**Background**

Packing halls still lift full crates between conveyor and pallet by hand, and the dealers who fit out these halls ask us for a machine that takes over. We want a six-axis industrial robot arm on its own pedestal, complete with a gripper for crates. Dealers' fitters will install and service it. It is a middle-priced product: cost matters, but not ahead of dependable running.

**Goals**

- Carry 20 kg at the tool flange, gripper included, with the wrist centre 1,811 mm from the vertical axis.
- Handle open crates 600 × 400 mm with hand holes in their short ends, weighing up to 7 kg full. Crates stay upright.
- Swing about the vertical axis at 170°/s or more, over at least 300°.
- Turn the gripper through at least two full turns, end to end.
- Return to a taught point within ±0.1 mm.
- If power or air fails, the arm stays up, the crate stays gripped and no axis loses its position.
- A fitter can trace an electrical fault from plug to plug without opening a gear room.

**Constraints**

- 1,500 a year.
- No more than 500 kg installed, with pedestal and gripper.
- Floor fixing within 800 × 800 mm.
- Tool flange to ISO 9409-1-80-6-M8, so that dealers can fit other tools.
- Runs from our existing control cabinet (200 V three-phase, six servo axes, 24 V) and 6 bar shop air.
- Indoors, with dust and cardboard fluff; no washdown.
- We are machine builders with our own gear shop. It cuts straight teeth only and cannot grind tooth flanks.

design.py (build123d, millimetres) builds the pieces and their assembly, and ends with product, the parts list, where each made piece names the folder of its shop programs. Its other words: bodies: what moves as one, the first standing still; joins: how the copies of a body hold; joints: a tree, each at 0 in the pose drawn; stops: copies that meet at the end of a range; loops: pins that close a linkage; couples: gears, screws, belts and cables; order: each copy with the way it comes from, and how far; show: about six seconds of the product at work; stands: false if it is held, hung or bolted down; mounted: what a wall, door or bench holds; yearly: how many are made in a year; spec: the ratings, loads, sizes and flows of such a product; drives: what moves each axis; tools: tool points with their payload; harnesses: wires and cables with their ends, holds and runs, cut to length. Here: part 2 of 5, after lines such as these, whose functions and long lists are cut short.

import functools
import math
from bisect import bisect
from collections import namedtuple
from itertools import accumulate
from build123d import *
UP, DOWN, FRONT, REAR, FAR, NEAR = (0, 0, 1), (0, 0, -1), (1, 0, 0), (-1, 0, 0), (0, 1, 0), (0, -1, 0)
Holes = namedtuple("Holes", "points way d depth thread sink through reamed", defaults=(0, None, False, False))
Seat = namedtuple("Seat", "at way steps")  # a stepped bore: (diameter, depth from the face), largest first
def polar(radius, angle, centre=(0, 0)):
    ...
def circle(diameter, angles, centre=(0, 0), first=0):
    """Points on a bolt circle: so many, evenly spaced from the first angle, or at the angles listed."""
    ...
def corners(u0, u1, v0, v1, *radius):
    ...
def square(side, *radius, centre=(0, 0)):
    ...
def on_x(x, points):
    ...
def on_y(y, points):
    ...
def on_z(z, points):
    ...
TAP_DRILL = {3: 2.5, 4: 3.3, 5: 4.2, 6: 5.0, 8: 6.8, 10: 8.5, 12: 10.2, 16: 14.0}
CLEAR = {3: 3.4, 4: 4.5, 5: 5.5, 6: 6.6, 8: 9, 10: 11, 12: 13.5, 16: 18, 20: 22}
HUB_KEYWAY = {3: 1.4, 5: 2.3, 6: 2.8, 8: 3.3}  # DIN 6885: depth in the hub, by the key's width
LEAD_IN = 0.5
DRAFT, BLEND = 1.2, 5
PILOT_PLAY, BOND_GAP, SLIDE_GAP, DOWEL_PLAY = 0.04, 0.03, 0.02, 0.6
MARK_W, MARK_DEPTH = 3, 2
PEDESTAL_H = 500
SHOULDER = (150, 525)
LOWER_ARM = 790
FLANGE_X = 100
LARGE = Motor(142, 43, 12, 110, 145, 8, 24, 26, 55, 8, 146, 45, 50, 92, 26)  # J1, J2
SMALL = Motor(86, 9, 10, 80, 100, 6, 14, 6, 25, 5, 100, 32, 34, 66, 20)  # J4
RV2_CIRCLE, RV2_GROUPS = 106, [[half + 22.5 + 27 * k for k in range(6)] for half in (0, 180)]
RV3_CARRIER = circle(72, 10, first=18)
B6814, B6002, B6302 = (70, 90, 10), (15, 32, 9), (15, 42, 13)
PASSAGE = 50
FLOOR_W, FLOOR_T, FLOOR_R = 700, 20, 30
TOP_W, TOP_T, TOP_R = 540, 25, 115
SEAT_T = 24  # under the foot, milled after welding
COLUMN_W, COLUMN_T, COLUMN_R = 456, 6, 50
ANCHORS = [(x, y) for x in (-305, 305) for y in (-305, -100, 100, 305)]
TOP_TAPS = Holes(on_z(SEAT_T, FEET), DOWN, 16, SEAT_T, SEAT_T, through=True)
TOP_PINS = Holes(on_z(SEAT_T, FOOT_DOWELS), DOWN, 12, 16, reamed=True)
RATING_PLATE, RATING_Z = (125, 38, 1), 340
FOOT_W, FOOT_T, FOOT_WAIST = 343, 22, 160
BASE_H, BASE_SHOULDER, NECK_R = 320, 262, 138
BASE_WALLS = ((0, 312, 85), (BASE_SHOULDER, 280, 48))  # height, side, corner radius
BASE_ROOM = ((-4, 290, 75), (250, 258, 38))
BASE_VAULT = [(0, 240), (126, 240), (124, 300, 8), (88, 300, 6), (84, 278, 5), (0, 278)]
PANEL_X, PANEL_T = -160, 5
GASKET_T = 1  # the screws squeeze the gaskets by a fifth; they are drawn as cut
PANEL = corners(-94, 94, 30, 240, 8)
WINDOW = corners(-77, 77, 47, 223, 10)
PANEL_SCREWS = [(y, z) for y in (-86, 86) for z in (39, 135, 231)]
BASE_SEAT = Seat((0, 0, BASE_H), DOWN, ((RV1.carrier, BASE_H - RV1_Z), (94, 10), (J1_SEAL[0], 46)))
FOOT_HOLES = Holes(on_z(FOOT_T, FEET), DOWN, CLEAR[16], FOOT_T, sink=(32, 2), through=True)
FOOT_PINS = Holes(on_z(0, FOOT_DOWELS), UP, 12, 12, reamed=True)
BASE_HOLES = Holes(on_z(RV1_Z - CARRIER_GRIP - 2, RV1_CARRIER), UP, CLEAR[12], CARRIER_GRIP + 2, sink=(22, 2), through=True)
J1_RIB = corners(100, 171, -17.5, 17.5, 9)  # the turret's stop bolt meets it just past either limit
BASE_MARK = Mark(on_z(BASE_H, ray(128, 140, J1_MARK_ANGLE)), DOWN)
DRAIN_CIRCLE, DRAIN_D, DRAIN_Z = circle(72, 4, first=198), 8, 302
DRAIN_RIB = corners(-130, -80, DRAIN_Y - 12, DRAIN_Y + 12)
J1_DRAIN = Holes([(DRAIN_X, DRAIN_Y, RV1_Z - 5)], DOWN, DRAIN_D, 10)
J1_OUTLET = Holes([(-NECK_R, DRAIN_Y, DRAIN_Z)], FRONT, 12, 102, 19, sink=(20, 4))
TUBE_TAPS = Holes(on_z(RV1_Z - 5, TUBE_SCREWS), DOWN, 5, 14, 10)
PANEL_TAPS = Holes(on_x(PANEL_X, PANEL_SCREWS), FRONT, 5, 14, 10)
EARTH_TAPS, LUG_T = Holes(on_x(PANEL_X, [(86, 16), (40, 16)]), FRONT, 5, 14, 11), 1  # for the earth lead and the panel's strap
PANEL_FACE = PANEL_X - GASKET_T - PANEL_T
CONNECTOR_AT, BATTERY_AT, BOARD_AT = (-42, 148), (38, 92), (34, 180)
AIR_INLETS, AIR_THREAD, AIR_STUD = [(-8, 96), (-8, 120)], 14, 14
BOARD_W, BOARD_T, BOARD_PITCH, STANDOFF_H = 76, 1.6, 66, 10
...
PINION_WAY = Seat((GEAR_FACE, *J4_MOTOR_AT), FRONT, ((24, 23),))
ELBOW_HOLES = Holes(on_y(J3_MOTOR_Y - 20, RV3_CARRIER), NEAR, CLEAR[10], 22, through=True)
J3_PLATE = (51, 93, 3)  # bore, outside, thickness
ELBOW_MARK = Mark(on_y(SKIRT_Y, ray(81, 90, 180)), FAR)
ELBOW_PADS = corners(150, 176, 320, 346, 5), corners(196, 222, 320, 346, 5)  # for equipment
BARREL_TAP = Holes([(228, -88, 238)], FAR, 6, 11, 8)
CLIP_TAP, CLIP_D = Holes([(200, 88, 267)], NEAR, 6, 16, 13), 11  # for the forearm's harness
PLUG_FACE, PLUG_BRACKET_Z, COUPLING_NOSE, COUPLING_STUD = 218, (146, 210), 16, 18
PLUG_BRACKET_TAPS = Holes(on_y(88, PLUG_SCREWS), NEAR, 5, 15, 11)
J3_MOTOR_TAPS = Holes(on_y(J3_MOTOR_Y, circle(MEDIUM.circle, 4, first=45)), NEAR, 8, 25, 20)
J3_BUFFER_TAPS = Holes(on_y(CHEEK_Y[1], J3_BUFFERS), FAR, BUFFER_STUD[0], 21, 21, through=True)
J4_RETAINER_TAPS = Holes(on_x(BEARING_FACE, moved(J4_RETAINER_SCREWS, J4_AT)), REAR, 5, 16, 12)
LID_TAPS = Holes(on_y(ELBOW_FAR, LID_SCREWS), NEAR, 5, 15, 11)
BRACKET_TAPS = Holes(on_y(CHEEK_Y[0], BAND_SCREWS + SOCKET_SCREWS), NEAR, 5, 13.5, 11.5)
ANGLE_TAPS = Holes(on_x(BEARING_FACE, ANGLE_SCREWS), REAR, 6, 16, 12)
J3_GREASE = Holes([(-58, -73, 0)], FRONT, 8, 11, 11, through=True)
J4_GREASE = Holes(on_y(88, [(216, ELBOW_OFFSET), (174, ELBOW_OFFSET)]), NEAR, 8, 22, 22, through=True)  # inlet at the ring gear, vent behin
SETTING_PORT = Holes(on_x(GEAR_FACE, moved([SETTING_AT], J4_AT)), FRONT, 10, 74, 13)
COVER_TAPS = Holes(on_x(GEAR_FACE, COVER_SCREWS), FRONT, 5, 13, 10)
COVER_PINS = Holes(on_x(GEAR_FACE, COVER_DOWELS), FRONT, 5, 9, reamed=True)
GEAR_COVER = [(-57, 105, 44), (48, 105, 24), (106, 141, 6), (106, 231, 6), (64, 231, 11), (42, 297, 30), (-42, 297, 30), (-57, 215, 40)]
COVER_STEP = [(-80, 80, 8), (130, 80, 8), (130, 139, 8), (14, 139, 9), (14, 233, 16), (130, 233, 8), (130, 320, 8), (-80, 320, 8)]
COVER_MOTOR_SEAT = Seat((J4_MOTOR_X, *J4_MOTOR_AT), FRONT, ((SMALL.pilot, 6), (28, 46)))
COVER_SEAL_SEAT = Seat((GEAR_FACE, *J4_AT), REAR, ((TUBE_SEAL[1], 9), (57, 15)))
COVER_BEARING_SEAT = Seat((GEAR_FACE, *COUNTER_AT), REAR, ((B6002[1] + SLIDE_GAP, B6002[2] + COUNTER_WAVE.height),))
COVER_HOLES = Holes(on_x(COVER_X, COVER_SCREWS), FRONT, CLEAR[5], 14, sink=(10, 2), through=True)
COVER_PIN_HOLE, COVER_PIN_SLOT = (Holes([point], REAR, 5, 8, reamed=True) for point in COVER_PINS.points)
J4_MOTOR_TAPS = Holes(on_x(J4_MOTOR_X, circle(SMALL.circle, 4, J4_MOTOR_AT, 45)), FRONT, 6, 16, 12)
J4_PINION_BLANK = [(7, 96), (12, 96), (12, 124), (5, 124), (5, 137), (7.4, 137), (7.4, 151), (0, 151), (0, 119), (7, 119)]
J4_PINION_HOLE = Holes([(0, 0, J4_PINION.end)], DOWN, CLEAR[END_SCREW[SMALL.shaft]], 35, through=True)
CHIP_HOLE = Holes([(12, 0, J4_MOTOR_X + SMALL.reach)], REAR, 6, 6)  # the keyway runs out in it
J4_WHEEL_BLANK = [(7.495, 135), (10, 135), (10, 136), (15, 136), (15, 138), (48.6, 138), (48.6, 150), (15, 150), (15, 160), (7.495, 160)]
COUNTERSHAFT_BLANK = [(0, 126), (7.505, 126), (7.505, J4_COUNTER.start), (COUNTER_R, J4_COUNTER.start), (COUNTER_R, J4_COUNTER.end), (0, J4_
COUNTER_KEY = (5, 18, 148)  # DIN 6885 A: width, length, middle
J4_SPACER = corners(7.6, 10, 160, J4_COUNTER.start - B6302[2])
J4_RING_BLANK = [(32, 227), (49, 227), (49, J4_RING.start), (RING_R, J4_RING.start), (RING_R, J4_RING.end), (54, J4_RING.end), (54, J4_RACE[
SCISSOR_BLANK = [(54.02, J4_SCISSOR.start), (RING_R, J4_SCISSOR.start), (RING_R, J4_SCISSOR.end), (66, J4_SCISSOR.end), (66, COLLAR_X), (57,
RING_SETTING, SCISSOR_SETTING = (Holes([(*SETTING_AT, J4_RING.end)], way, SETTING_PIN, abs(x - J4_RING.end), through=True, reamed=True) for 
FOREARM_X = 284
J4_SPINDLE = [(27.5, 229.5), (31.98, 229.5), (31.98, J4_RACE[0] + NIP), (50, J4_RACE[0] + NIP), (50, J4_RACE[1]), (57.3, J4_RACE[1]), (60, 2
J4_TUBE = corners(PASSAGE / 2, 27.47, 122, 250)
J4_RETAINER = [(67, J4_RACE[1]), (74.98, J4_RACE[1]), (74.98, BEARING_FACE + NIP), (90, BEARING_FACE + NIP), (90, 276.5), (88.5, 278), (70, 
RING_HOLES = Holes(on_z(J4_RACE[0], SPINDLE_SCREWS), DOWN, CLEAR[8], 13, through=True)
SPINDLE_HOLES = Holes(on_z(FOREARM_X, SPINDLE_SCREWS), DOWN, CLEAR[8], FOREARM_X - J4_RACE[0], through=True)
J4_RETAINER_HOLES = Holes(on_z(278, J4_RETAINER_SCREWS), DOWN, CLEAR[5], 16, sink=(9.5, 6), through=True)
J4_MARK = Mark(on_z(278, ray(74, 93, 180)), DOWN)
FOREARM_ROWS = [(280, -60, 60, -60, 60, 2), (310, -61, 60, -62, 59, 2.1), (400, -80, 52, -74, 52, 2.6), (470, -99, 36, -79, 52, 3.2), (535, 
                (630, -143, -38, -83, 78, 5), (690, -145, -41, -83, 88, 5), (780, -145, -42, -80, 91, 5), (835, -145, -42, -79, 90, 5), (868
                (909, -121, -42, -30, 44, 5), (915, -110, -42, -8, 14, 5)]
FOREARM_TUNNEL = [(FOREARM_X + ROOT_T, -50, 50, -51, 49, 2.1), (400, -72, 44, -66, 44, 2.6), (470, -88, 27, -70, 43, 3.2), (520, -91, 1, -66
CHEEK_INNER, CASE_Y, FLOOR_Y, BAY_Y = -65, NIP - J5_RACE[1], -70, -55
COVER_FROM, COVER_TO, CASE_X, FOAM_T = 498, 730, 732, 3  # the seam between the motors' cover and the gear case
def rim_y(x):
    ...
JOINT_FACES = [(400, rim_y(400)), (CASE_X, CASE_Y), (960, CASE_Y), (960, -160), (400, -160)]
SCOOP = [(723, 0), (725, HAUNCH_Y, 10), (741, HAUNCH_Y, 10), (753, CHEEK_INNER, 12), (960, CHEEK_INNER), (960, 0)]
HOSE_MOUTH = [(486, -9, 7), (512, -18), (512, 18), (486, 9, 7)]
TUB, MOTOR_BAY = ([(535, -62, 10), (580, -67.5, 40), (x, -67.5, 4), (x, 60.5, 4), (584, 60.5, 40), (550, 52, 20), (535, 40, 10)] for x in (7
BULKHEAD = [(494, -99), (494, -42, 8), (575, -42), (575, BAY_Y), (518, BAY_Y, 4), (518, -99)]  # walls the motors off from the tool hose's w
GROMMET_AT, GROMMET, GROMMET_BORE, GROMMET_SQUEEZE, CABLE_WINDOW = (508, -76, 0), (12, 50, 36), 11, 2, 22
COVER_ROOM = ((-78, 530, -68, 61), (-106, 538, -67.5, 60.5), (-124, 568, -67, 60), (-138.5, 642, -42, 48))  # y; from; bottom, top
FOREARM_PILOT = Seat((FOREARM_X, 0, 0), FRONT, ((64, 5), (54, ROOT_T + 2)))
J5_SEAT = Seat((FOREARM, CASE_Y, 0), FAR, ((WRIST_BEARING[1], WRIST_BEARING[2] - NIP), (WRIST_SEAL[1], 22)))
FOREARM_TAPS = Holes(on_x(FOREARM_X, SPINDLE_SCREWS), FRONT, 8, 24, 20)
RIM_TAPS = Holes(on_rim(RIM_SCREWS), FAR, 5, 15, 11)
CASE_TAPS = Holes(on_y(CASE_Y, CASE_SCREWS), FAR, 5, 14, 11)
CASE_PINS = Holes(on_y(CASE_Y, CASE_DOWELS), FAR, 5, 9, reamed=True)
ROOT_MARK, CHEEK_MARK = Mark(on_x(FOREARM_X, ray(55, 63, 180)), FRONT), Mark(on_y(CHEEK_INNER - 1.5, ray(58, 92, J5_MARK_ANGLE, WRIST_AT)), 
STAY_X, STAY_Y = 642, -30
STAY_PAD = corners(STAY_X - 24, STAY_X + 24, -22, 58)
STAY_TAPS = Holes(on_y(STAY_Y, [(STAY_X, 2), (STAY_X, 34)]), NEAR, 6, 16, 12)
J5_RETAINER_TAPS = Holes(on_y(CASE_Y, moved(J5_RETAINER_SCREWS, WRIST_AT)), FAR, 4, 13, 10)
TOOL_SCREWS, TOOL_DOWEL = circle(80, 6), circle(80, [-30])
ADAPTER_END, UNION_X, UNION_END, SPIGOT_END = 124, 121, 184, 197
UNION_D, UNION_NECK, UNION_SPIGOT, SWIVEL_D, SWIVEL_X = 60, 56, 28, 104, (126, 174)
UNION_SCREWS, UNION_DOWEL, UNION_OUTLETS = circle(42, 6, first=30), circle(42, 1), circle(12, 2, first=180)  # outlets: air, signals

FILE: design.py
ADAPTER = [(12, 95), (24.98, 95), (24.98, FLANGE_X), (50, FLANGE_X), (50, ADAPTER_END), (UNION_D / 2, ADAPTER_END), (UNION_D / 2, UNION_X), (12, UNION_X)]
ADAPTER_GRIP = 15
ADAPTER_HOLES = Holes(on_z(ADAPTER_END, TOOL_SCREWS), DOWN, CLEAR[8], ADAPTER_END - FLANGE_X, sink=(15, ADAPTER_END - FLANGE_X - ADAPTER_GRIP), through=True)
ADAPTER_PIN = Holes(on_z(FLANGE_X, TOOL_DOWEL), UP, 8, 12)
ADAPTER_TAPS = Holes(on_z(UNION_X, UNION_SCREWS), DOWN, 6, 17, 13)
UNION_PIN = Holes(on_z(UNION_X, UNION_DOWEL), DOWN, 5, 8, reamed=True)
SWIVEL_PORT = Plane((156, *polar(72, 102)), FRONT, (0, *polar(1, 102))).location
HOSE_ARM_T, INLET_AT, INLET_TURN, INLET_D = 6, (-190, 136), 12, 46
HOSE_ARM = [(22, 0), (13, 186, 10), (-13, 186, 10), (-15, 150, 12), (INLET_AT[0], 148), (INLET_AT[0], 124), (-22, 116, 16), (-22, 0)]
SWIVEL_SCREWS, INLET_CIRCLE = circle(84, 4, first=45), 28
SWIVEL_TAPS = Holes(on_x(SWIVEL_X[1], SWIVEL_SCREWS), REAR, 5, 15, 12)
INLET_TAPS = Holes(on_z(0, circle(INLET_CIRCLE, 2, first=90)), UP, 5, 15, 12)
HOSE_ARM_HOLES = Holes(on_x(SWIVEL_X[1] + HOSE_ARM_T, SWIVEL_SCREWS + circle(INLET_CIRCLE, 2, INLET_AT, 90 + INLET_TURN)), REAR, CLEAR[5], HOSE_ARM_T, sink=(11.2, 0), through=True)
INLET_RISE, INLET_LEAN = 18, 130
INLET_MOUTH = Plane(on_y(0, [polar(44, INLET_LEAN, (0, INLET_RISE))])[0], FAR, on_y(0, [polar(1, INLET_LEAN)])[0]).location
INLET_GLAND = Plane((36, 0, INLET_RISE), FAR, FRONT).location
# The torque rod stands on the wrist housing, beside the forearm's cheek. Its end floats in a slot of the hose arm, so it does not strain the union's bearings.
TORQUE_D, TORQUE_R, TORQUE_THREAD = 12, 24, 34
TORQUE_FOOT, TORQUE_KNEE, TORQUE_LEAN, TORQUE_REACH = 48, (42, 138), 16, 112
TOE_X, FORK_Z = polar(TORQUE_REACH, TORQUE_LEAN, TORQUE_KNEE)
FORK_X, TORQUE_END = SWIVEL_X[1] + HOSE_ARM_T / 2, SWIVEL_X[1] + HOSE_ARM_T + 6
TORQUE_ROD = [(TORQUE_KNEE[0], TORQUE_FOOT), TORQUE_KNEE, (TOE_X, FORK_Z), (TORQUE_END, FORK_Z)]
TORQUE_BOSS_Z, TORQUE_BOSS_BLEND = 68, 3
TORQUE_BOSS = [(0, 56), (13.5, 56), (11.5, TORQUE_BOSS_Z), (0, TORQUE_BOSS_Z)]
TORQUE_TAP = Holes([(TORQUE_KNEE[0], 0, TORQUE_BOSS_Z)], DOWN, TORQUE_D, 23, 23, sink=(26, 2), through=True)

# ---- Gripper, along J6 from the wrist centre
BEAM_X, BEAM_T, BEAM_W, BEAM_L, CENTRE_L = 190, 10, 132, 600, 148
BEAM = corners(-BEAM_W / 2, BEAM_W / 2, -BEAM_L / 2, BEAM_L / 2)
BEAM_PLATE = corners(-BEAM_W / 2, BEAM_W / 2, -CENTRE_L / 2, CENTRE_L / 2, 3)
BEAM_PILOT = Seat((BEAM_X, 0, 0), FRONT, ((UNION_SPIGOT, BEAM_T + 1),))
BEAM_HOLES = Holes(on_x(BEAM_X, UNION_SCREWS), FRONT, CLEAR[6], BEAM_T, through=True)
BEAM_PIN = Holes(on_x(BEAM_X, UNION_DOWEL), FRONT, UNION_PIN.d, BEAM_T, through=True, reamed=True)
CORNER_HOLES = Holes(on_x(BEAM_X, corners(-56, 56, -290, 290)), FRONT, 5, BEAM_T, through=True)
CYLINDER, CYLINDER_Z = (110, 48, 110), 164  # guided cylinders, on edge between the guards
DATUM_BORE, CLAMP_BORE = 40, 32  # the stronger jaw always shuts to its stop, and the other pushes the crate against it
DATUM_STROKE, CLAMP_STROKE = 50, 75  # open, both hooks stand equally clear of the crate
ROD_X = BEAM_X + BEAM_T + CYLINDER[0] / 2
RODS = [(ROD_X + x, 0) for x in (-40, 0, 40)]
CYLINDER_SCREWS = corners(-16, 16, CYLINDER_Z + 12, CYLINDER_Z + 92)
CYLINDER_TAPS = Holes(on_x(BEAM_X + BEAM_T, CYLINDER_SCREWS), FRONT, 6, 14, 12)
CYLINDER_HOLES = Holes(on_x(BEAM_X, [(y, hand * z) for hand in (1, -1) for y, z in CYLINDER_SCREWS]), FRONT, CLEAR[6], BEAM_T, sink=(13.5, 0), through=True)
GUARD_T, GUARD_L, GUARD_Y, BAR_T = 2, 572, -CYLINDER[1] / 2, 4
GUARD_LIP = BAR_T - BEAM_W / 2 + GUARD_T / 2
GUARD = [(BEAM_X + BEAM_T + 1, GUARD_Y - GUARD_T / 2), (345, GUARD_Y - GUARD_T / 2), (345, GUARD_LIP), (364, GUARD_LIP)]
GUARD_WINDOW = corners(210, 332, -70, 70, 10)  # for the lines
FLANK_SCREWS = corners(224, 301, CYLINDER_Z + 26, CYLINDER_Z + 98)
FLANK_TAPS = [Holes(on_y(hand * GUARD_Y, FLANK_SCREWS), (0, hand, 0), 5, 13, 10) for hand in (1, -1)]
GUARD_SCREWS = FLANK_SCREWS + [(x, -z) for x, z in FLANK_SCREWS[1:3]]
GUARD_TAPS = FLANK_TAPS[0]._replace(points=on_y(GUARD_Y, GUARD_SCREWS))
CENTRE_END, CENTRE_SCREWS = 346, [(BEAM_X + BEAM_T / 2, z) for z in (-58, 58)]
CENTRE_TAPS = Holes(on_y(-BEAM_W / 2, CENTRE_SCREWS), FAR, 5, 14, 10)
# A bar on the near guard's lip takes the four wing screws along the centre plate's lower edge.
EDGE_BAR, EDGE_SCREWS, WING_SCREWS = corners(330, 366, -CENTRE_L / 2, CENTRE_L / 2, 3), [(356, z) for z in (-30, 30)], [(338, z) for z in (-54, -18, 18, 54)]
EDGE_NUTS = Holes(on_y(GUARD_LIP + GUARD_T / 2, EDGE_SCREWS), FAR, 6, 5.2)
WING_TAPS, WING_STUD = Holes(on_y(-BEAM_W / 2, WING_SCREWS), FAR, 5, BAR_T, BAR_T, through=True), (5, -10)
JAW_Z, JAW_T, JAW_SCREWS = 288, 6, corners(ROD_X - 41, ROD_X + 41, -14, 14)
GRIPPING = 600 - 2 * JAW_Z  # the second jaw's stroke that is left on a Euro crate 600 long
YOKE_TAPS = Holes(on_z(JAW_Z, JAW_SCREWS), DOWN, 8, 12, 12, through=True)
HOOK_X, HOOK_W, HOOK_REACH = 388, 56, 34  # the hook goes into the crate's hand hole
JAW_EDGE = [(ROD_X - 53, 26, 4), (346, BEAM_W / 2, 4), (356, BEAM_W / 2, 4), (356, HOOK_W / 2, 8), (370, HOOK_W / 2)]
HOOK = [(JAW_EDGE[-1][0], JAW_Z + JAW_T / 2), (HOOK_X + JAW_T / 2, JAW_Z + JAW_T / 2), (HOOK_X + JAW_T / 2, JAW_Z - HOOK_REACH)]
# Pilot-operated check valves on each cylinder shut its air in when the supply fails, and a switch tells "open" and "on the crate"
HOLDING_VALVE, HOLDING_T, HOLDING_SCREWS = corners(ROD_X - 32, ROD_X + 32, -20, 20, 2), 18, [(ROD_X - 26, 0), (ROD_X + 26, 0)]
HOLDING_TAPS = Holes(on_z(CYLINDER_Z, HOLDING_SCREWS), UP, 4, 12, 9)
SWITCH_X, SWITCH_T, SWITCH_L, SWITCH_AT = ROD_X + CYLINDER[0] / 2, 6, 100, (-15, CYLINDER_Z + 60)
SWITCH_SCREWS = moved([(0, -45), (0, 45)], SWITCH_AT)
SWITCH_TAPS = Holes(on_x(SWITCH_X, SWITCH_SCREWS), REAR, 3, 10, 8)
VALVE_BOX, VALVE_SCREWS = (BEAM_X + BEAM_T + 0.5, 290, -272, -76), corners(212, 278, -154, -88)  # its face is flush with the beam's edge
VALVE_TAPS = Holes(on_y(GUARD_Y - GUARD_T, VALVE_SCREWS), NEAR, 5, 15, 12)
# In the box's end, behind the centre plate: air and signals in; then opening line, closing line and switch, each for both jaws
SUPPLY_PORTS, *LINE_PORTS, SWITCH_PORTS = ([(x, -55), (x, -38)] for x in (230, 249, 263, 278))
CYLINDER_PORTS = [(ports[0][0], -10) for ports in LINE_PORTS]  # in its holding valve
LEAD_TIE = (SWITCH_X, 100)  # for the longer switch lead

# ---- Cable brackets: middle lines of their edges
BRACKET_T, TIE_T, BAND_T, STAY_T = 2, 3, 4, 6
TIE_BAR, BASE_TIE_Z = [(-159.5, 76), (-159.5, 50), (18, 50), (18, 128)], 116  # in the base; it holds the harness upright, low under J1
TIE_POST = [(-150, 401.5), (-178.5, 401.5), (-178.5, 478)]
POST_TIE_Z = 455
SLEEVE_STAY = [(20, 458), (20, 500, 10), (-30, 568, 4), (-81, 517, 3), (-68, 505, 3), (-36, 537, 4), (-19, 505, 10), (-19, 458)]  # under the hood
SLEEVE_STAY_FOOT = moved([(-90, 0), (-64, 0), (-64, 6)], (0, J1_MOTOR_Z + HOOD_T + BRACKET_T / 2))
TIE_ANGLE = [(263.5, 146), (263.5, 117.5), (322, 117.5)]  # under the forearm
PLUG_BRACKET = [(183, 89.5), (PLUG_FACE - TIE_T / 2, 89.5), (PLUG_FACE - TIE_T / 2, 158)]
BAND, BAND_X, HOLDER_AT = [(-60, 91), (-60, 132), (-21, 160), (-21, 224)], (6, 46), (35, 212)
SOCKET_BRACKET = [(-36, -60), (-86, -60), (-86, 40)]
SOCKET_FACE = SOCKET_BRACKET[1][0] - BAND_T / 2
EE_SOCKET_AT, AIR_OUTLETS = (-34, 105), [(-4, 105), (22, 105)]
EE_TAPS = Holes(on_z(0, square(20)), UP, 3, 4, 4, through=True)
# The tool hose's conduit starts in a clamp, so that its pull reaches neither the plug nor the air union
ANCHOR_Y, CONDUIT_D, CONDUIT_AT, CONDUIT_RISE = CHEEK_Y[0] + BAND_T + STAY_T, 27, (-262, 105), 18
HOSE_ANCHOR = [(-36, 92, 4), (-36, 152, 24), (-274, 152, 16), (-274, 76, 4), (-250, 76, 4), (-236, 125, 10), (-78, 125, 3), (-78, 92, 4)]
CONDUIT_SCREWS = [(0, -20), (0, 20)]
CONDUIT_TAPS = Holes(on_z(0, CONDUIT_SCREWS), UP, 6, 13, 12)
GUIDE_D, GUIDE_RISE = 40, 40
# The stay leans over the forearm to the near side. From its clamp the hose hangs in a free bow beside the cheek, which follows J5 all round.
STAY_W, STAY_SLOPES, STAY_LEGS, STAY_SHIFT, BEND_LEG = 44, (150, 170), (154, 68), -104, 14
STAY_KNEE = (STAY_Y + STAY_T / 2, 100)
STAY_NECK = polar(STAY_LEGS[0], STAY_SLOPES[0], STAY_KNEE)
STAY_RAMP, STAY_SEAT = (Plane((STAY_X + shift, *corner), FRONT, (0, *polar(1, slope - 90))) for shift, corner, slope in zip((0, STAY_SHIFT), (STAY_KNEE, STAY_NECK), STAY_SLOPES))
STAY_CLAMP = STAY_SEAT.location * Pos(0, -42, STAY_T / 2) * Rot(0, 0, -110)
HOLDER_TAP = Holes([(0, 0, 0)], UP, 6, 12, 11)


# ---- Sketches and features
def level(z):
    return Plane.XY.offset(z)


def side(y):
    """Sketch plane (x, z) at y; it faces the near side."""
    return Plane.XZ.offset(-y)


def across(x):
    return Plane.YZ.offset(x)


def at(point, way, turn=0):
    """The place whose z runs from point along way."""
    return Plane(point, (0, 1, 0) if way[0] else (1, 0, 0), way).location * Rot(0, 0, turn)


def outline(points, plane=Plane.XY):
    """A closed sketch through (u, v) corners; a third number rounds that corner."""
    flat = [p[:2] for p in points]
    if sum(a[0] * b[1] - a[1] * b[0] for a, b in zip(flat, flat[1:] + flat[:1])) < 0:
        flat.reverse()
    with BuildSketch(plane) as sketch:
        Polygon(*flat, align=None)
        for u, v, radius in (p for p in points if len(p) > 2):
            fillet(sketch.vertices().sort_by_distance((u, v, 0))[0], radius)
    return sketch.sketch


def discs(points, diameter, plane=Plane.XY):
    with BuildSketch(plane) as sketch:
        with Locations(*points):
            Circle(diameter / 2)
    return sketch.sketch


def slots(points, length, width, plane=Plane.XY, angle=0):
    with BuildSketch(plane) as sketch:
        with Locations(*points):
            SlotOverall(length, width, rotation=angle)
    return sketch.sketch


def arc_slot(diameter, angles, width, plane=Plane.XY):
    with BuildSketch(plane) as sketch:
        SlotArc(Edge.make_circle(diameter / 2, start_angle=angles[0], end_angle=angles[-1]), width)
    return sketch.sketch


def flats(size, count, plane=Plane.XY):
    return outline(circle(size / math.cos(math.pi / count), count, first=180 / count), plane)


def strip(points, thickness, radius, plane):
    """The edge of a bent sheet, along its middle line; radius is that inside the bends."""
    line = [Vector(*p) for p in points]
    ways = [(b - a).normalized() for a, b in zip(line, line[1:])]
    faces = {1: [], -1: []}
    for p, a, b in zip(line, ways[:1] + ways, ways + ways[-1:]):
        out, turn = Vector(-a.Y - b.Y, a.X + b.X) * (thickness / 2 / (1 + a.dot(b))), a.cross(b).Z
        for hand, face in faces.items():
            q = p + out * hand
            face.append((q.X, q.Y, radius + thickness * (turn * hand < 0)) if abs(turn) > 1e-6 else (q.X, q.Y))
    return outline(faces[1] + faces[-1][::-1], plane)


def broken(profile, size=LEAD_IN):
    """A turned outline with its square outside edges chamfered."""
    hand = sum(a[0] * b[1] - a[1] * b[0] for a, b in zip(profile, profile[1:] + profile[:1]))
    out = []
    for a, p, b in zip(profile[-1:] + profile, profile, profile[1:] + profile[:1]):
        before, after = Vector(*p) - Vector(*a), Vector(*b) - Vector(*p)
        if p[0] and before.cross(after).Z * hand > 0 and abs(before.dot(after)) < 1e-6 and min(before.length, after.length) > 2 * size:
            out += [tuple(Vector(*p) + way.normalized() * size)[:2] for way in (-before, after)]
        else:
            out.append(p)
    return out


def turn(profile, place=Location(), mode=Mode.ADD):
    """Revolves an outline (radius, height) about the z of a place."""
    revolve(outline(profile, Plane(place * Plane.XZ.location)), Axis.Z.located(place), mode=mode)


def turned(profile):
    with BuildPart() as body:
        turn(profile)
    return body.part


def roofed(profile, place=Location()):
    """A turned shape that lies in a mould's parting, the x and z of its place: both its ends have draft."""
    rim, (low, *_, high) = max(p[0] for p in profile) + 1, sorted(p[1] for p in profile)
    fall = rim * math.tan(math.radians(DRAFT))
    with BuildPart() as drum:
        turn([(r, z + 0.2 * ((z == high) - (z == low)), *rounding) for r, z, *rounding in profile], place)
        extrude(outline([(0, low), (rim, low + fall), (rim, high - fall), (0, high), (-rim, high - fall), (-rim, low + fall)], Plane(place * Plane.YZ.offset(-rim).location)), 2 * rim, mode=Mode.INTERSECT)
    return drum.part


def bore(*seats):
    """Cuts stepped bores, with a lead-in at each step."""
    cutters = []
    for seat in seats:
        profile, depth = [(0, -1), (seat.steps[0][0] / 2 + LEAD_IN, -1)], 0
        for diameter, floor in seat.steps:
            profile += [(diameter / 2 + LEAD_IN, depth), (diameter / 2, depth + LEAD_IN), (diameter / 2, floor)]
            depth = floor
        cutters.append(at(seat.at, seat.way, 7) * turned([*profile, (0, depth)]))
    add(cutters, mode=Mode.SUBTRACT)


def drill(*patterns):
    """Cuts patterns of plain, sunk, reamed or tapped holes."""
    cutters = []
    for holes in patterns:
        radius = holes.d / 2
        core = TAP_DRILL[holes.d] / 2 if 0 < holes.thread < holes.depth else radius
        profile = [(0, -1), (radius, -1)]
        if holes.sink:
            rim, floor = holes.sink[0] / 2, holes.sink[1]
            profile = [(0, -1), (rim, -1), (rim, floor), (radius, floor or rim - radius)]
        if core < radius:
            profile += [(radius, holes.thread), (core, holes.thread)]
        end = holes.depth + holes.through
        cutter = turned([*profile, (core, end), (0, end + core * math.tan(math.radians(20)) * (not holes.through))])
        cutters += [at(point, holes.way, 7) * cutter for point in holes.points]
    add(cutters, mode=Mode.SUBTRACT, clean=False)


def cut(sketch, amount, **options):
    extrude(sketch, amount, mode=Mode.SUBTRACT, **options)


def dowel_slots(pins, toward=(0, 0, 0)):
    """Dowel holes that are drawn out toward what centres the piece: its pilot, or its other dowel."""
    for point in pins.points:
        across_slot = (Vector(toward) - Vector(point)).cross(Vector(pins.way))
        cut(slots([(0, 0)], pins.d + DOWEL_PLAY, pins.d, Plane(point, across_slot, pins.way), 90), pins.depth)


def notch(*marks):
    for (start, end), way in marks:
        run = Vector(end) - Vector(start)
        cut(slots([(run.length / 2, 0)], run.length + MARK_W, MARK_W, Plane(start, run, way)), MARK_DEPTH, both=True)


def keyway(shaft, width, start, end):
    cut(outline(corners(0, shaft / 2 + HUB_KEYWAY[width], -width / 2, width / 2), level(start)), end - start)


def keyseat(shaft, key):
    width, length, middle = key
    cut(slots([(0, middle)], length, width, across(shaft / 2 - 0.6 * width), 90), width)


def tooth_gap(module, teeth, shift, backlash):
    """One flank of the gap between two involute teeth of 20 degrees, from root to past the tip, with the gap on +x."""
    pitch, pressure = module * teeth / 2, math.radians(20)
    base, root, tip = pitch * math.cos(pressure), pitch - module * (1.25 - shift), pitch + module * (1.1 + shift)
    start = max(base, root + 0.25 * module)

    def half(radius):
        roll = math.acos(base / radius)
        return math.degrees((module * (math.pi / 2 - 2 * shift * math.tan(pressure)) + backlash) / 2 / pitch + math.tan(roll) - roll - math.tan(pressure) + pressure)

    return [polar(root, half(start) - math.degrees(0.14 * module / root)), *(polar(r, half(r)) for r in (start, (start + tip) / 2, tip))]


def gap_sketch(flank, plane):
    back = [(x, -y) for x, y in flank]
    with BuildSketch(plane) as sketch:
        with BuildLine():
            ThreePointArc(*flank[1:])
            Polyline(flank[1], flank[0], back[0], back[1])
            ThreePointArc(*back[1:])
            Polyline(back[3], (flank[3][0] + 1, 0), flank[3])
        make_face()
    return sketch.sketch


def hob(gear):
    """Cuts spur teeth; one tooth stands on +x."""
    flank, step = tooth_gap(*gear[:3], gear.backlash), 360 / gear.teeth
    gap = [Vector(x, hand * y, gear.start) for hand in (-1, 1) for x, y in flank[::hand]]
    gaps = [[p.rotate(Axis.Z, (k + 0.5) * step) for p in gap] for k in range(gear.teeth)]
    edges = []
    for p, following in zip(gaps, gaps[1:] + gaps[:1]):
        edges += [Edge.make_three_point_arc(*p[:3]), *(Edge.make_line(p[k], p[k + 1]) for k in (2, 3, 4)), Edge.make_three_point_arc(*p[5:]), Edge.make_line(p[7], following[0])]
    cut(Face(Wire.make_circle(flank[-1][0] + 1, level(gear.start)), [Wire(edges)]), gear.end - gear.start, dir=UP, clean=False)


def meshed(angle, gear, mate, toward):
    """The angle at which a mate meshes with a gear that stands at angle; toward: the way from the gear to the mate."""
    return (toward + 180 + 180 / mate.teeth - (angle - toward) * gear.teeth / mate.teeth) % (360 / mate.teeth)


def section(x, y0, y1, z0, z1, fullness, mid, slope):
    """A link's outline at x, widest at height mid. Fullness: 2 an ellipse, 6 nearly square, above and below mid. Both halves lean in by slope."""
    y, half, edges = (y0 + y1) / 2, (y1 - y0) / 2, []
    for high, power in zip((z1 - mid, z0 - mid), fullness):
        lean = min(slope * abs(high), 0.6 * half)
        turns = [k * math.pi / 400 for k in range(401)]
        rise = [abs(math.sin(t)) ** (2 / power) if 0 < k < 400 else 0 for k, t in enumerate(turns)]
        fine = [Vector(x, y + (half - lean * r) * math.copysign(abs(math.cos(t)) ** (2 / power), math.cos(t)), mid + high * r) for t, r in zip(turns, rise)]
        run = [0, *accumulate((b - a).length for a, b in zip(fine, fine[1:]))]
        spots = [(bisect(run, s := run[-1] * k / 16) - 1, s) for k in range(1, 16)]
        points = [fine[0], *(fine[i] + (fine[i + 1] - fine[i]) * ((s - run[i]) / (run[i + 1] - run[i])) for i, s in spots), fine[-1]]
        ways = [Vector(0, -lean, way * high).normalized() * (run[-1] / 16) for way in (1, -1)]
        edges.append(Edge.make_spline(points, ways, parameters=list(range(17)), scale=False))
    return Wire(edges)


def even(rows):
    """Rows at even steps, on curves that pass through the given ones and never overshoot them."""
    flat = [(*r[:5], *(r[5] if isinstance(r[5], tuple) else (r[5], r[5]))) for r in rows]
    steps = [math.hypot(b[0] - a[0], max(abs(v - u) for u, v in zip(a[1:5], b[1:5]))) for a, b in zip(flat, flat[1:])]
    rates = [[(v - u) / h for u, v in zip(a, b)] for a, b, h in zip(flat, flat[1:], steps)]
    slopes = [rates[0], *([2 * p * q / (p + q) if p * q > 0 else 0 for p, q in zip(a, b)] for a, b in zip(rates, rates[1:])), rates[-1]]
    out, count = [], min(max(round(sum(steps) / 18), 12), 36)
    for i in range(count):
        s, k = i * sum(steps) / (count - 1), 0
        while k < len(steps) - 1 and s > steps[k]:
            s, k = s - steps[k], k + 1
        t, h = s / steps[k], steps[k]
        r = [(1 + 2 * t) * (1 - t) ** 2 * a + t * (1 - t) ** 2 * h * p + t * t * (3 - 2 * t) * b + t * t * (t - 1) * h * q for a, b, p, q in zip(flat[k], flat[k + 1], slopes[k], slopes[k + 1])]
        out.append((*r[:5], (r[5], r[6])))
    return out


def lofted(rows, mid, draft, plane=Plane.XY):
    """A smooth solid along the plane's x through rows (x, y0, y1, z0, z1, fullness)."""
    return Solid.make_loft([plane * section(*row, mid, math.tan(math.radians(draft))) for row in even(rows)])


# ---- Pedestal
def make_floor_plate():
    with BuildPart() as plate:
        extrude(outline(square(FLOOR_W, FLOOR_R)), FLOOR_T)
        cut(discs(ANCHORS, CLEAR[20]), FLOOR_T)
        cut(discs([(0, 0)], 300), FLOOR_T)  # vents the column
    return plate.part


def make_column_half():
    half = (COLUMN_W - COLUMN_T) / 2
    with BuildPart() as column:
        extrude(strip([(-half, 0), (-half, -half), (half, -half), (half, 0)], COLUMN_T, COLUMN_R, Plane.XY), PEDESTAL_H - FLOOR_T - SEAT_T)
    return column.part


def foot_seat():
    return outline(square(FOOT_W + 3, 27), level(SEAT_T)) - outline(square(280, 75), level(SEAT_T))


def make_top_plate():
    with BuildPart() as plate:
        extrude(outline(square(TOP_W, TOP_R)), TOP_T)
        cut(foot_seat(), TOP_T - SEAT_T)
        drill(TOP_TAPS, TOP_PINS)
    return plate.part


def make_rating_plate():
    length, height, thickness = RATING_PLATE
    with BuildPart() as plate:
        with BuildSketch():
            RectangleRounded(length, height, 3)
        extrude(amount=thickness)
    return plate.part


# ---- Base
@functools.cache
def base_skin():
    tip = FOOT_W / 2
    quarter = [(FOOT_WAIST, 60, 60), (tip, 122, 60), (tip, tip, 26), (122, tip, 60), (60, FOOT_WAIST, 60)]
    foot = [(x * c - y * s, x * s + y * c, r) for c, s in ((1, 0), (0, 1), (-1, 0), (0, -1)) for x, y, r in quarter]
    with BuildPart() as skin:
        loft([outline(square(width, radius), level(z)) for z, width, radius in BASE_WALLS], ruled=True)
        fillet(skin.edges().group_by(Axis.Z)[-1], 12)
        turn([(0, 240), (NECK_R, 240), (NECK_R - 2, BASE_H + 3), (0, BASE_H + 3)])
        fillet(skin.edges(Select.NEW), BLEND)
        extrude(outline(foot, level(-3)), FOOT_T + 3, taper=1.5)
        fillet(skin.edges(Select.NEW), BLEND)
        extrude(outline(corners(PANEL_X - 8, -100, -101, 101, 4), level(-3)), 247, taper=1)
        fillet(skin.edges(Select.NEW), BLEND)
        extrude(outline(J1_RIB, level(-3)), BASE_H + 6, taper=1)
        fillet(skin.edges(Select.NEW), 3)
    return skin.part


@functools.cache
def base_room():
    with BuildPart() as room:
        loft([outline(square(width, radius), level(z)) for z, width, radius in BASE_ROOM], ruled=True)
        fillet(room.edges().group_by(Axis.Z)[-1], 6)
        turn(BASE_VAULT)
        cut(outline(DRAIN_RIB, level(DRAIN_Z - 12)), 12, taper=-10)
        extrude(outline(WINDOW, across(PANEL_X - 12)), 60)
    return room.part


def make_base():
    with BuildPart() as base:
        add(base_skin())
        add(base_room(), mode=Mode.SUBTRACT)
        cut(outline(square(400)), -5)
        cut(outline(square(400), level(BASE_H)), 5)
        cut(outline(corners(-104, 104, -5, 260), across(PANEL_X)), -15)
        bore(BASE_SEAT)
        notch(BASE_MARK)
        drill(FOOT_HOLES, FOOT_PINS, BASE_HOLES, TUBE_TAPS, PANEL_TAPS, EARTH_TAPS, J1_OUTLET)
        drill(J1_DRAIN)
    return base.part


def make_connector_panel():
    face = across(PANEL_FACE)
    with BuildPart() as panel:
        extrude(outline(PANEL, face), PANEL_T)
        cut(outline(moved(corners(-18, 18, -56, 56, 3), CONNECTOR_AT), face), PANEL_T)
        cut(outline(square(65, 4, centre=BATTERY_AT), face), PANEL_T)
        cut(discs(PANEL_SCREWS, CLEAR[5], face), PANEL_T)
        cut(discs(AIR_INLETS, AIR_THREAD + 0.5, face), PANEL_T)
        drill(CONNECTOR_TAPS, BATTERY_TAPS, STANDOFF_TAPS, TIE_BAR_TAPS, STRAP_TAP, FRAME_TAP)
    return panel.part

def make_panel_gasket():
    face = across(PANEL_X - GASKET_T)
    with BuildPart() as gasket:
        extrude(outline(PANEL, face), GASKET_T)
        cut(outline(WINDOW, face), GASKET_T)
        cut(discs(PANEL_SCREWS, CLEAR[5], face), GASKET_T)
    return gasket.part


def make_junction_board():
    with BuildPart() as board:
        extrude(outline(square(BOARD_W)), BOARD_T)
        cut(discs(square(BOARD_PITCH), 3.2), BOARD_T)
    return board.part


def make_j1_cable_tube():
    with BuildPart() as tube:
        turn(broken(J1_TUBE))
        drill(TUBE_HOLES, TUBE_DRAINS)
    return tube.part


def make_j1_wheel():
    with BuildPart() as wheel:
        turn(broken(J1_WHEEL_BLANK))
        drill(J1_WHEEL_HOLES)
        hob(J1_WHEEL)
    return wheel.part


def make_j1_pinion():
    with BuildPart() as pinion:
        turn(broken(J1_PINION_BLANK))
        keyway(LARGE.shaft, LARGE.key, J1_PINION.start, J1_PINION.end)
        hob(J1_PINION)
    return pinion.part


# ---- Turret
def drafted(points, near, far, radius):
    """A side outline drawn both ways from the parting at y = 0, with draft and rounded rims."""
    with BuildPart() as block:
        for depth in (near, -far):
            if depth:
                extrude(outline(points, side(0)), depth, taper=DRAFT)
                if abs(depth) > 2 * radius:
                    fillet(block.edges().group_by(Axis.Y)[0 if depth > 0 else -1], radius)
    return block.part


@functools.cache
def turret_skin():
    with BuildPart() as skin:
        add(roofed(TABLE))
        for *block, blend in ((REAR_PAD, REAR_PAD_Y, REAR_PAD_Y, 2, BLEND), (MOTOR_PAD, 0, 181, 5, BLEND), (NECK, 74, 1, 8, NECK_BLEND)):
            add(drafted(*block))
            fillet(skin.edges(Select.NEW), blend)
        add([drafted(STOP_BOSS, 20, 20, 3), drafted(MARK_TAB, 152, 0, 2)])
        turn([(0, -1), (BARREL_R, -1), (BARREL_R - 2, -BARREL_Y, 6), (0, -BARREL_Y)], at((SHOULDER[0], 0, SHOULDER[1]), NEAR, -90))
        extrude(discs(J2_BUFFERS, BUFFER_D + 6, side(0)), -BARREL_Y, taper=1.5)
        extrude(outline(J2_MOTOR_PAD, side(0)), -J2_MOTOR_Y - 3, taper=3)
    return skin.part


def turret_rooms():
    with BuildPart() as rooms:
        extrude(outline(NECK_ROOM, side(-20)), 32)
        extrude(outline(PINION_ROOM, level(396)), 36)
    return rooms.part


def make_turret():
    with BuildPart() as turret:
        add(turret_skin())
        add(turret_rooms(), mode=Mode.SUBTRACT)
        cut(outline(square(360), level(SKIRT_Z)), -10)
        cut(outline(TURRET_FACE, level(J1_MOTOR_Z)), 15)
        cut(outline(HOOD_FACE, level(J1_MOTOR_Z)), 15)
        cut(outline(FEEDER_FLAT, level(FEEDER_Z)), 70)
        cut(outline(REAR_FACE, level(REAR_PAD_Z)), 10)
        cut(outline(J2_MOTOR_FACE, side(J2_MOTOR_Y)), -5)
        cut(discs(J2_BUFFERS[:1], BUFFER_D + 2, side(BARREL_Y)), 12)
        bore(J1_SEAT, J1_MOTOR_SEAT, J2_SEAT, J2_MOTOR_SEAT)
        notch(TURRET_MARK, BARREL_MARK)
        drill(J1_CASE_TAPS, STOP_TAP, TABLE_TAPS, *SKIRT_TAPS, J1_MOTOR_TAPS, J2_MOTOR_TAPS, J2_CASE_TAPS, J2_BUFFER_TAPS, REAR_PAD_TAPS, HOOD_TAPS, J1_GREASE, J2_GREASE)
    return turret.part


def make_cable_hood():
    (rear, front), (heel, toe, tip), relief = HOOD_X, HOOD_FOOT, 2 * HOOD_T
    foot, eave = J1_MOTOR_Z + HOOD_T / 2, HOOD_TOP - relief
    with BuildPart() as hood:
        extrude(strip([(front, HOOD_Y), (rear, HOOD_Y), (rear, 24)], HOOD_T, HOOD_T, level(foot + relief)), eave - foot - relief)
        cut(outline([(-120, 440), (40, 440), (40, 500), (front, 500), (front, 466, 14), (-42, 466), (-46, 510, 6), (-68, 548, 6), (-120, 548)], side(-24)), 60)  # the sleeve's way out
        cut(outline([(HOOD_Y + HOOD_DEPTH, eave), (24, 570), (40, 570), (40, eave)], across(rear - 5)), 10)
        extrude(strip([(HOOD_Y, eave - relief), (HOOD_Y, HOOD_TOP), (HOOD_Y + HOOD_DEPTH, HOOD_TOP)], HOOD_T, HOOD_T, across(rear + relief)), front - rear - relief)
        extrude(strip([(rear, foot + 10), (rear, foot), (-68, foot)], HOOD_T, HOOD_T, side(24)), 48)
        extrude(strip([(HOOD_Y, foot + 20), (HOOD_Y, foot), (tip, foot)], HOOD_T, HOOD_T, across(heel)), toe - heel)
        cut(discs(HOOD_SCREWS, CLEAR[6], level(J1_MOTOR_Z)), HOOD_T)
        cut(slots(moved([(0, -13), (0, 13)], HOOD_TIE), 8, 3, level(HOOD_TOP)), HOOD_T, both=True)  # for a cable tie
    return hood.part


# ---- Lower arm
ALONG_ARM = Plane((0, 0, 0), UP, NEAR)


def lug_outline(y, half, foot, end):
    flank = [(foot, J2_LUG_FOOT, 5), (half, J2_LUG_WAIST, 16), (half, end, 4)]
    return outline(flank + [(-x, z, radius) for x, z, radius in flank[::-1]], side(y))


@functools.cache
def arm_skin():
    with BuildPart() as skin:
        add(lofted(ARM_ROWS, -ARM_PARTING, ARM_LEAN, ALONG_ARM))
        loft([lug_outline(*row) for row in J2_LUG], ruled=True)
        fillet(skin.edges(Select.NEW), J2_LUG_BLEND)
        turn(SHOULDER_HUB, at((0, 0, 0), NEAR, -90))
        turn(ELBOW_DOME, at((0, 0, LOWER_ARM), NEAR, -90))
        extrude(outline(J3_LUG, side(-144)), -58, taper=2)
    return skin.part


@functools.cache
def arm_room():
    with BuildPart() as room:
        extrude(outline(UPPER_POCKET, side(-155)), 110, taper=-2)
        extrude(outline(POCKET_RAMP, across(-80)), 160, mode=Mode.INTERSECT)
        add(lofted(ARM_TUNNEL, 172, 5, ALONG_ARM))
        cut(discs([(x, z) for x, _, z in CLAMP_TAPS.points], 24, side(-211)), 25)  # bosses for the sleeve plates
    return room.part


@functools.cache
def dome_room():
    with BuildPart() as room:
        turn(DOME_ROOM, at((0, 0, LOWER_ARM), NEAR, 90))
        cut(outline(DOME_WALL, across(-60)), 120)
    return room.part


@functools.cache
def hub_relief():
    with BuildPart() as relief:
        extrude(outline(LOWER_POCKET, side(HUB_FLOOR - 2)), 125, taper=-2)
        cut(outline(POCKET_FLOOR, across(-100)), 200)
        turn(SHOULDER_HUB, at((0, 0, 0), NEAR, -90), Mode.SUBTRACT)
        extrude(outline(HUB_RAMP, across(-120)), 240)
        turn(HUB_RECESS, at((0, 0, 0), NEAR, -90))
    return relief.part


def plate_pockets():
    return [arc_slot(RV2_CIRCLE, angles, PLATE_W + 1, side(PLATE_Y)) for angles in RV2_GROUPS]


def make_lower_arm():
    with BuildPart() as arm:
        add(arm_skin())
        add([arm_room(), hub_relief(), dome_room()], mode=Mode.SUBTRACT)
        cut(discs([(0, 0)], 200, side(HUB_Y)), -5)
        cut(discs([(0, LOWER_ARM)], 178, side(DOME_Y)), -10)
        for pad in ARM_PADS:
            cut(outline(pad, side(ARM_FACE)), 10)
        bore(ARM_PILOT, CAP_SEAT, J3_SEAT)
        for pocket in plate_pockets():
            cut(pocket, PLATE_Y - HUB_FLOOR)
        notch(*ARM_MARKS)
        drill(ARM_HOLES, CAP_TAPS, J2_OUTLET, J3_CASE_TAPS, CLAMP_TAPS, ARM_SPARE_TAPS, J3_VENT)
    return arm.part


def make_j2_pressure_plate():
    with BuildPart() as plate:
        extrude(arc_slot(RV2_CIRCLE, RV2_GROUPS[0], PLATE_W), J2_PLATE_T)
        cut(discs(circle(RV2_CIRCLE, RV2_GROUPS[0]), CLEAR[12]), J2_PLATE_T)
    return plate.part


def make_hub_cap():
    with BuildPart() as cap:
        extrude(discs([(0, 0)], CAP_SEAT.steps[0][0] - 2), CAP_T)
        cut(discs(CAP_SCREWS, CLEAR[10]), CAP_T)
    return cap.part


def make_lower_sleeve_plate():
    with BuildPart() as plate:
        extrude(strip(CLAMP_PROFILE, 2, 2, across(-CLAMP_W / 2)), CLAMP_W)
        cut(discs([(-CLAMP_PITCH / 2, 0), (CLAMP_PITCH / 2, 0)], CLEAR[10] - 0.5, side(0)), 2)
        cut(slots([(-24, -69), (24, -69)], 10, 4, side(18), 90), 2)
        cut(discs([(-34, -72), (34, -72)], 4, side(18)), 2)
    return plate.part


def make_upper_sleeve_plate():
    with BuildPart() as plate:
        extrude(strip(UPPER_CLAMP, 2, 2, across(-CLAMP_W / 2)), CLAMP_W)
        cut(discs([(-CLAMP_PITCH / 2, 0), (CLAMP_PITCH / 2, 0)], CLEAR[10] - 0.5, side(0)), 2)
        cut(slots([(0, -20), (0, 20)], 10, 4, LIP), 2, both=True)
    return plate.part


# ---- Elbow
def ribbed_hub():
    with BuildPart() as hub:
        turn(ELBOW_HUB, at((0, 0, 0), NEAR))
        extrude(outline(CRADLE, side(0)), 70, taper=DRAFT)
        cut(outline(CRADLE_RAMP), 100, both=True)
        cut(outline(MOTOR_NEST, side(CRADLE_RAMP[0][1])), -60, taper=-DRAFT)
    return hub.part


@functools.cache
def elbow_skin():
    with BuildPart() as skin:
        extrude(outline(J4_BARREL, across(158)), 109)
        cut(outline([(140, -100), (160, -100), (158, 0), (160, 100), (140, 100)], level(100)), 260)  # draft on the barrel's shoulder
        cut(outline([(280, -100), (263.6, -100), (265.7, 0), (263.6, 100), (280, 100)], level(100)), 260)
        add(roofed([(0, 130.5), (80, 130.5, 2), (83, 170), (0, 170)], at((0, *J4_AT), FRONT, 90)))
        add(roofed([(0, 224), (86, 224), (91, 236, 8), (91, 266.5), (0, 266.5)], at((0, *J4_AT), FRONT, 90)))
        add(drafted(ELBOW_BOX, 70, ELBOW_FAR + 3, 1))
        extrude(outline(CHEEK, side(CHEEK_Y[0])), CHEEK_Y[0] - CHEEK_Y[1], taper=6)
        add(ribbed_hub())
        add([drafted(pad, 34, 34, 3) for pad in ELBOW_PADS])
    return skin.part


@functools.cache
def elbow_room():
    with BuildPart() as room:
        extrude(outline(ELBOW_POCKET, side(ELBOW_FAR + 4)), 146, taper=1)
        for start, end, chamber in ELBOW_CHAMBERS:
            extrude(outline(chamber, across(start)), end - start)
        turn([(0, 151), (68, 151, 12), (72, 193, 8), (0, 193)], at((0, *J4_AT), FRONT))
    return room.part


def make_elbow_housing():
    with BuildPart() as elbow:
        add(elbow_skin())
        add(elbow_room(), mode=Mode.SUBTRACT)
        cut(outline(HUB_FLAT, level(-80)), 160)
        cut(outline(corners(-110, 110, 90, 360), across(BEARING_FACE)), 10)
        cut(outline(GEAR_PAD, across(GEAR_FACE)), -10)
        cut(outline(LID_PAD, side(ELBOW_FAR)), -10)
        cut(discs([(0, 0)], 180, side(SKIRT_Y)), 5)
        cut(outline(J3_MOTOR_PAD, side(J3_MOTOR_Y)), -5)
        bore(ELBOW_PILOT, J3_MOTOR_SEAT, J4_SEAT, WHEEL_ROOM, TUBE_WAY, PINION_WAY)
        bore(J4_GLAND)
        notch(ELBOW_MARK)
        drill(ELBOW_HOLES, J3_MOTOR_TAPS, J3_BUFFER_TAPS, J4_RETAINER_TAPS, LID_TAPS, COVER_TAPS, COVER_PINS, BRACKET_TAPS, ANGLE_TAPS, BARREL_TAP, CLIP_TAP, PLUG_BRACKET_TAPS, J3_GREASE, J4_GREASE, SETTING_PORT)
    return elbow.part


def make_j3_pressure_plate():
    inside, outside, thickness = J3_PLATE
    with BuildPart() as plate:
        turn(corners(inside / 2, outside / 2, 0, thickness))
        cut(discs(RV3_CARRIER, CLEAR[10]), thickness)
    return plate.part


def make_elbow_lid():
    with BuildPart() as lid:
        extrude(outline(ELBOW_LID, side(ELBOW_FAR + 2)), 2)
        cut(discs(LID_SCREWS, CLEAR[5], side(ELBOW_FAR + 2)), 2)
        cut(discs([LID_CLIP_AT], CLEAR[6], side(ELBOW_FAR + 2)), 2)
    return lid.part


@functools.cache
def gear_cover_skin():
    with BuildPart() as skin:
        extrude(outline(GEAR_COVER, across(GEAR_FACE + 3)), J4_MOTOR_X - GEAR_FACE - 6, taper=DRAFT)
        with BuildPart(mode=Mode.SUBTRACT) as step:
            extrude(outline(COVER_STEP, across(COVER_X)), J4_MOTOR_X - GEAR_FACE, taper=-DRAFT)
            fillet(step.edges().group_by(Axis.X)[-1], BLEND)
    return skin.part


def make_j4_gear_cover():
    with BuildPart() as cover:
        add(gear_cover_skin())
        split(bisect_by=across(J4_MOTOR_X))
        split(bisect_by=across(GEAR_FACE), keep=Keep.BOTTOM)
        bore(COVER_MOTOR_SEAT, COVER_SEAL_SEAT, COVER_BEARING_SEAT)
        drill(COVER_HOLES, COVER_PIN_HOLE, J4_MOTOR_TAPS)
        dowel_slots(COVER_PIN_SLOT, *COVER_PIN_HOLE.points)
    return cover.part


def make_j4_pinion():
    with BuildPart() as pinion:
        turn(broken(J4_PINION_BLANK))
        keyway(SMALL.shaft, SMALL.key, J4_PINION_BLANK[0][1], CHIP_HOLE.points[0][2])
        drill(J4_PINION_HOLE, CHIP_HOLE)
        hob(J4_PINION)
    return pinion.part


def make_j4_wheel():
    with BuildPart() as wheel:
        turn(broken(J4_WHEEL_BLANK))
        keyway(B6002[0], COUNTER_KEY[0], J4_WHEEL_BLANK[0][1], J4_WHEEL_BLANK[-1][1])
        hob(J4_WHEEL)
    return wheel.part


def make_j4_countershaft():
    with BuildPart() as shaft:
        turn(broken(COUNTERSHAFT_BLANK))
        keyseat(B6002[0], COUNTER_KEY)
        hob(J4_COUNTER)
    return shaft.part


def make_j4_spacer():
    with BuildPart() as spacer:
        turn(broken(J4_SPACER, 0.3))
    return spacer.part


def spring_pockets(hand, floor):
    """Each spring lies half in either gear, and bears on one end of each pocket."""
    pocket = corners(SPRING_R - 4, SPRING_R + 4, -hand * SPRING_FITTED / 2, hand * (SPRING_FITTED / 2 + SPRING_TRAVEL), 1.6)
    return [outline(pocket, level(floor).rotated((0, 0, angle))) for angle in SPRING_ANGLES]


def make_j4_ring_gear():
    with BuildPart() as gear:
        turn(broken(J4_RING_BLANK))
        for pocket in spring_pockets(1, J4_RING.end - SPRING_POCKET):
            cut(pocket, SPRING_POCKET)
        drill(RING_HOLES, RING_SETTING)
        hob(J4_RING)
    return gear.part


def make_j4_scissor_gear():
    with BuildPart() as gear:
        turn(broken(SCISSOR_BLANK))
        for pocket in spring_pockets(-1, J4_SCISSOR.start + SPRING_POCKET):
            cut(pocket, -SPRING_POCKET)
        drill(SCISSOR_SETTING)
        hob(J4_SCISSOR)
    return gear.part


def make_scissor_spring():
    with BuildPart() as spring:
        turn(corners(SPRING_D / 2 - SPRING_WIRE, SPRING_D / 2, 0, SPRING_FITTED))
    return spring.part


def make_j4_backing_ring():
    with BuildPart() as ring:
        turn(broken(J4_BACKING, 0.3))
    return ring.part


def make_j4_spindle():
    with BuildPart() as spindle:
        turn(broken(J4_SPINDLE))
        drill(SPINDLE_HOLES)
    return spindle.part


def make_j4_cable_tube():
    with BuildPart() as tube:
        turn(broken(J4_TUBE))
    return tube.part


def make_j4_retainer():
    with BuildPart() as retainer:
        turn(broken(J4_RETAINER))
        notch(J4_MARK)
        drill(J4_RETAINER_HOLES)
    return retainer.part


# ---- Forearm
@functools.cache
def forearm_skin():
    return lofted(FOREARM_ROWS, 0, 1.5)


@functools.cache
def forearm_casting():
    with BuildPart() as casting:
        add(forearm_skin())
        cut(outline(SCOOP), 100, taper=-DRAFT, both=True)
        for height in (52, -16):
            extrude(outline(corners(STAY_X - 18, STAY_X + 18, -52, STAY_Y + 3, 4)), height, taper=DRAFT)
    return casting.part


@functools.cache
def forearm_room():
    with BuildPart() as room:
        add(lofted(FOREARM_TUNNEL, -4, 1.5))
        cut(outline(BULKHEAD), 90, both=True)
        extrude(discs([GROMMET_AT[1:]], CABLE_WINDOW, across(GROMMET_AT[0])), 20, both=True)
        extrude(outline(TUB, side(FLOOR_Y)), 40)
        extrude(outline(MOTOR_BAY, side(BAY_Y)), 35)
        extrude(discs([(0, 0)], PASSAGE, across(440)), 175)  # the tool hose's way out
        extrude(outline(HOSE_MOUTH, side(40)), 26)
    return room.part


def grommet_seat(over=0):
    thickness, height, width = GROMMET
    return slots([GROMMET_AT[::2]], width + over, thickness + over, side(GROMMET_AT[1] + height / 2), 90)

def make_forearm():
    with BuildPart() as forearm:
        add(forearm_casting())
        cut(outline(JOINT_FACES), 115, both=True)
        split(bisect_by=across(FOREARM_X))
        add(forearm_room(), mode=Mode.SUBTRACT)
        cut(grommet_seat(), GROMMET[1])
        cut(outline(STAY_PAD, side(STAY_Y)), -10)
        bore(FOREARM_PILOT, J5_SEAT)
        notch(ROOT_MARK, CHEEK_MARK)
        drill(FOREARM_TAPS, RIM_TAPS, CASE_TAPS, CASE_PINS, J5_RETAINER_TAPS, STAY_TAPS)
    return forearm.part


@functools.cache
def cover_skin():
    with BuildPart() as skin:
        add(forearm_skin())
        extrude(outline([*((x, rim_y(x) + 3) for x in (COVER_FROM - 1, COVER_TO + 4.5)), (COVER_TO + 4.5, -160), (COVER_FROM + 20, -160)]), 100, taper=DRAFT, both=True, mode=Mode.INTERSECT)
    return skin.part


@functools.cache
def cover_room():
    with BuildPart() as room:
        loft([outline([(a, low + 6, 10), (a + 45, low, 40), (COVER_TO + 10, low), (COVER_TO + 10, high), (a + 44, high, 30), (a, high - 17, 10)], side(y)) for y, a, low, high in COVER_ROOM], ruled=True)
        turn([(0, -5), (7.3, -5), (9, 45), (0, 45)], at(RIM_TAPS.points[0], NEAR, 7), Mode.SUBTRACT)  # a boss for the end screw
    return room.part
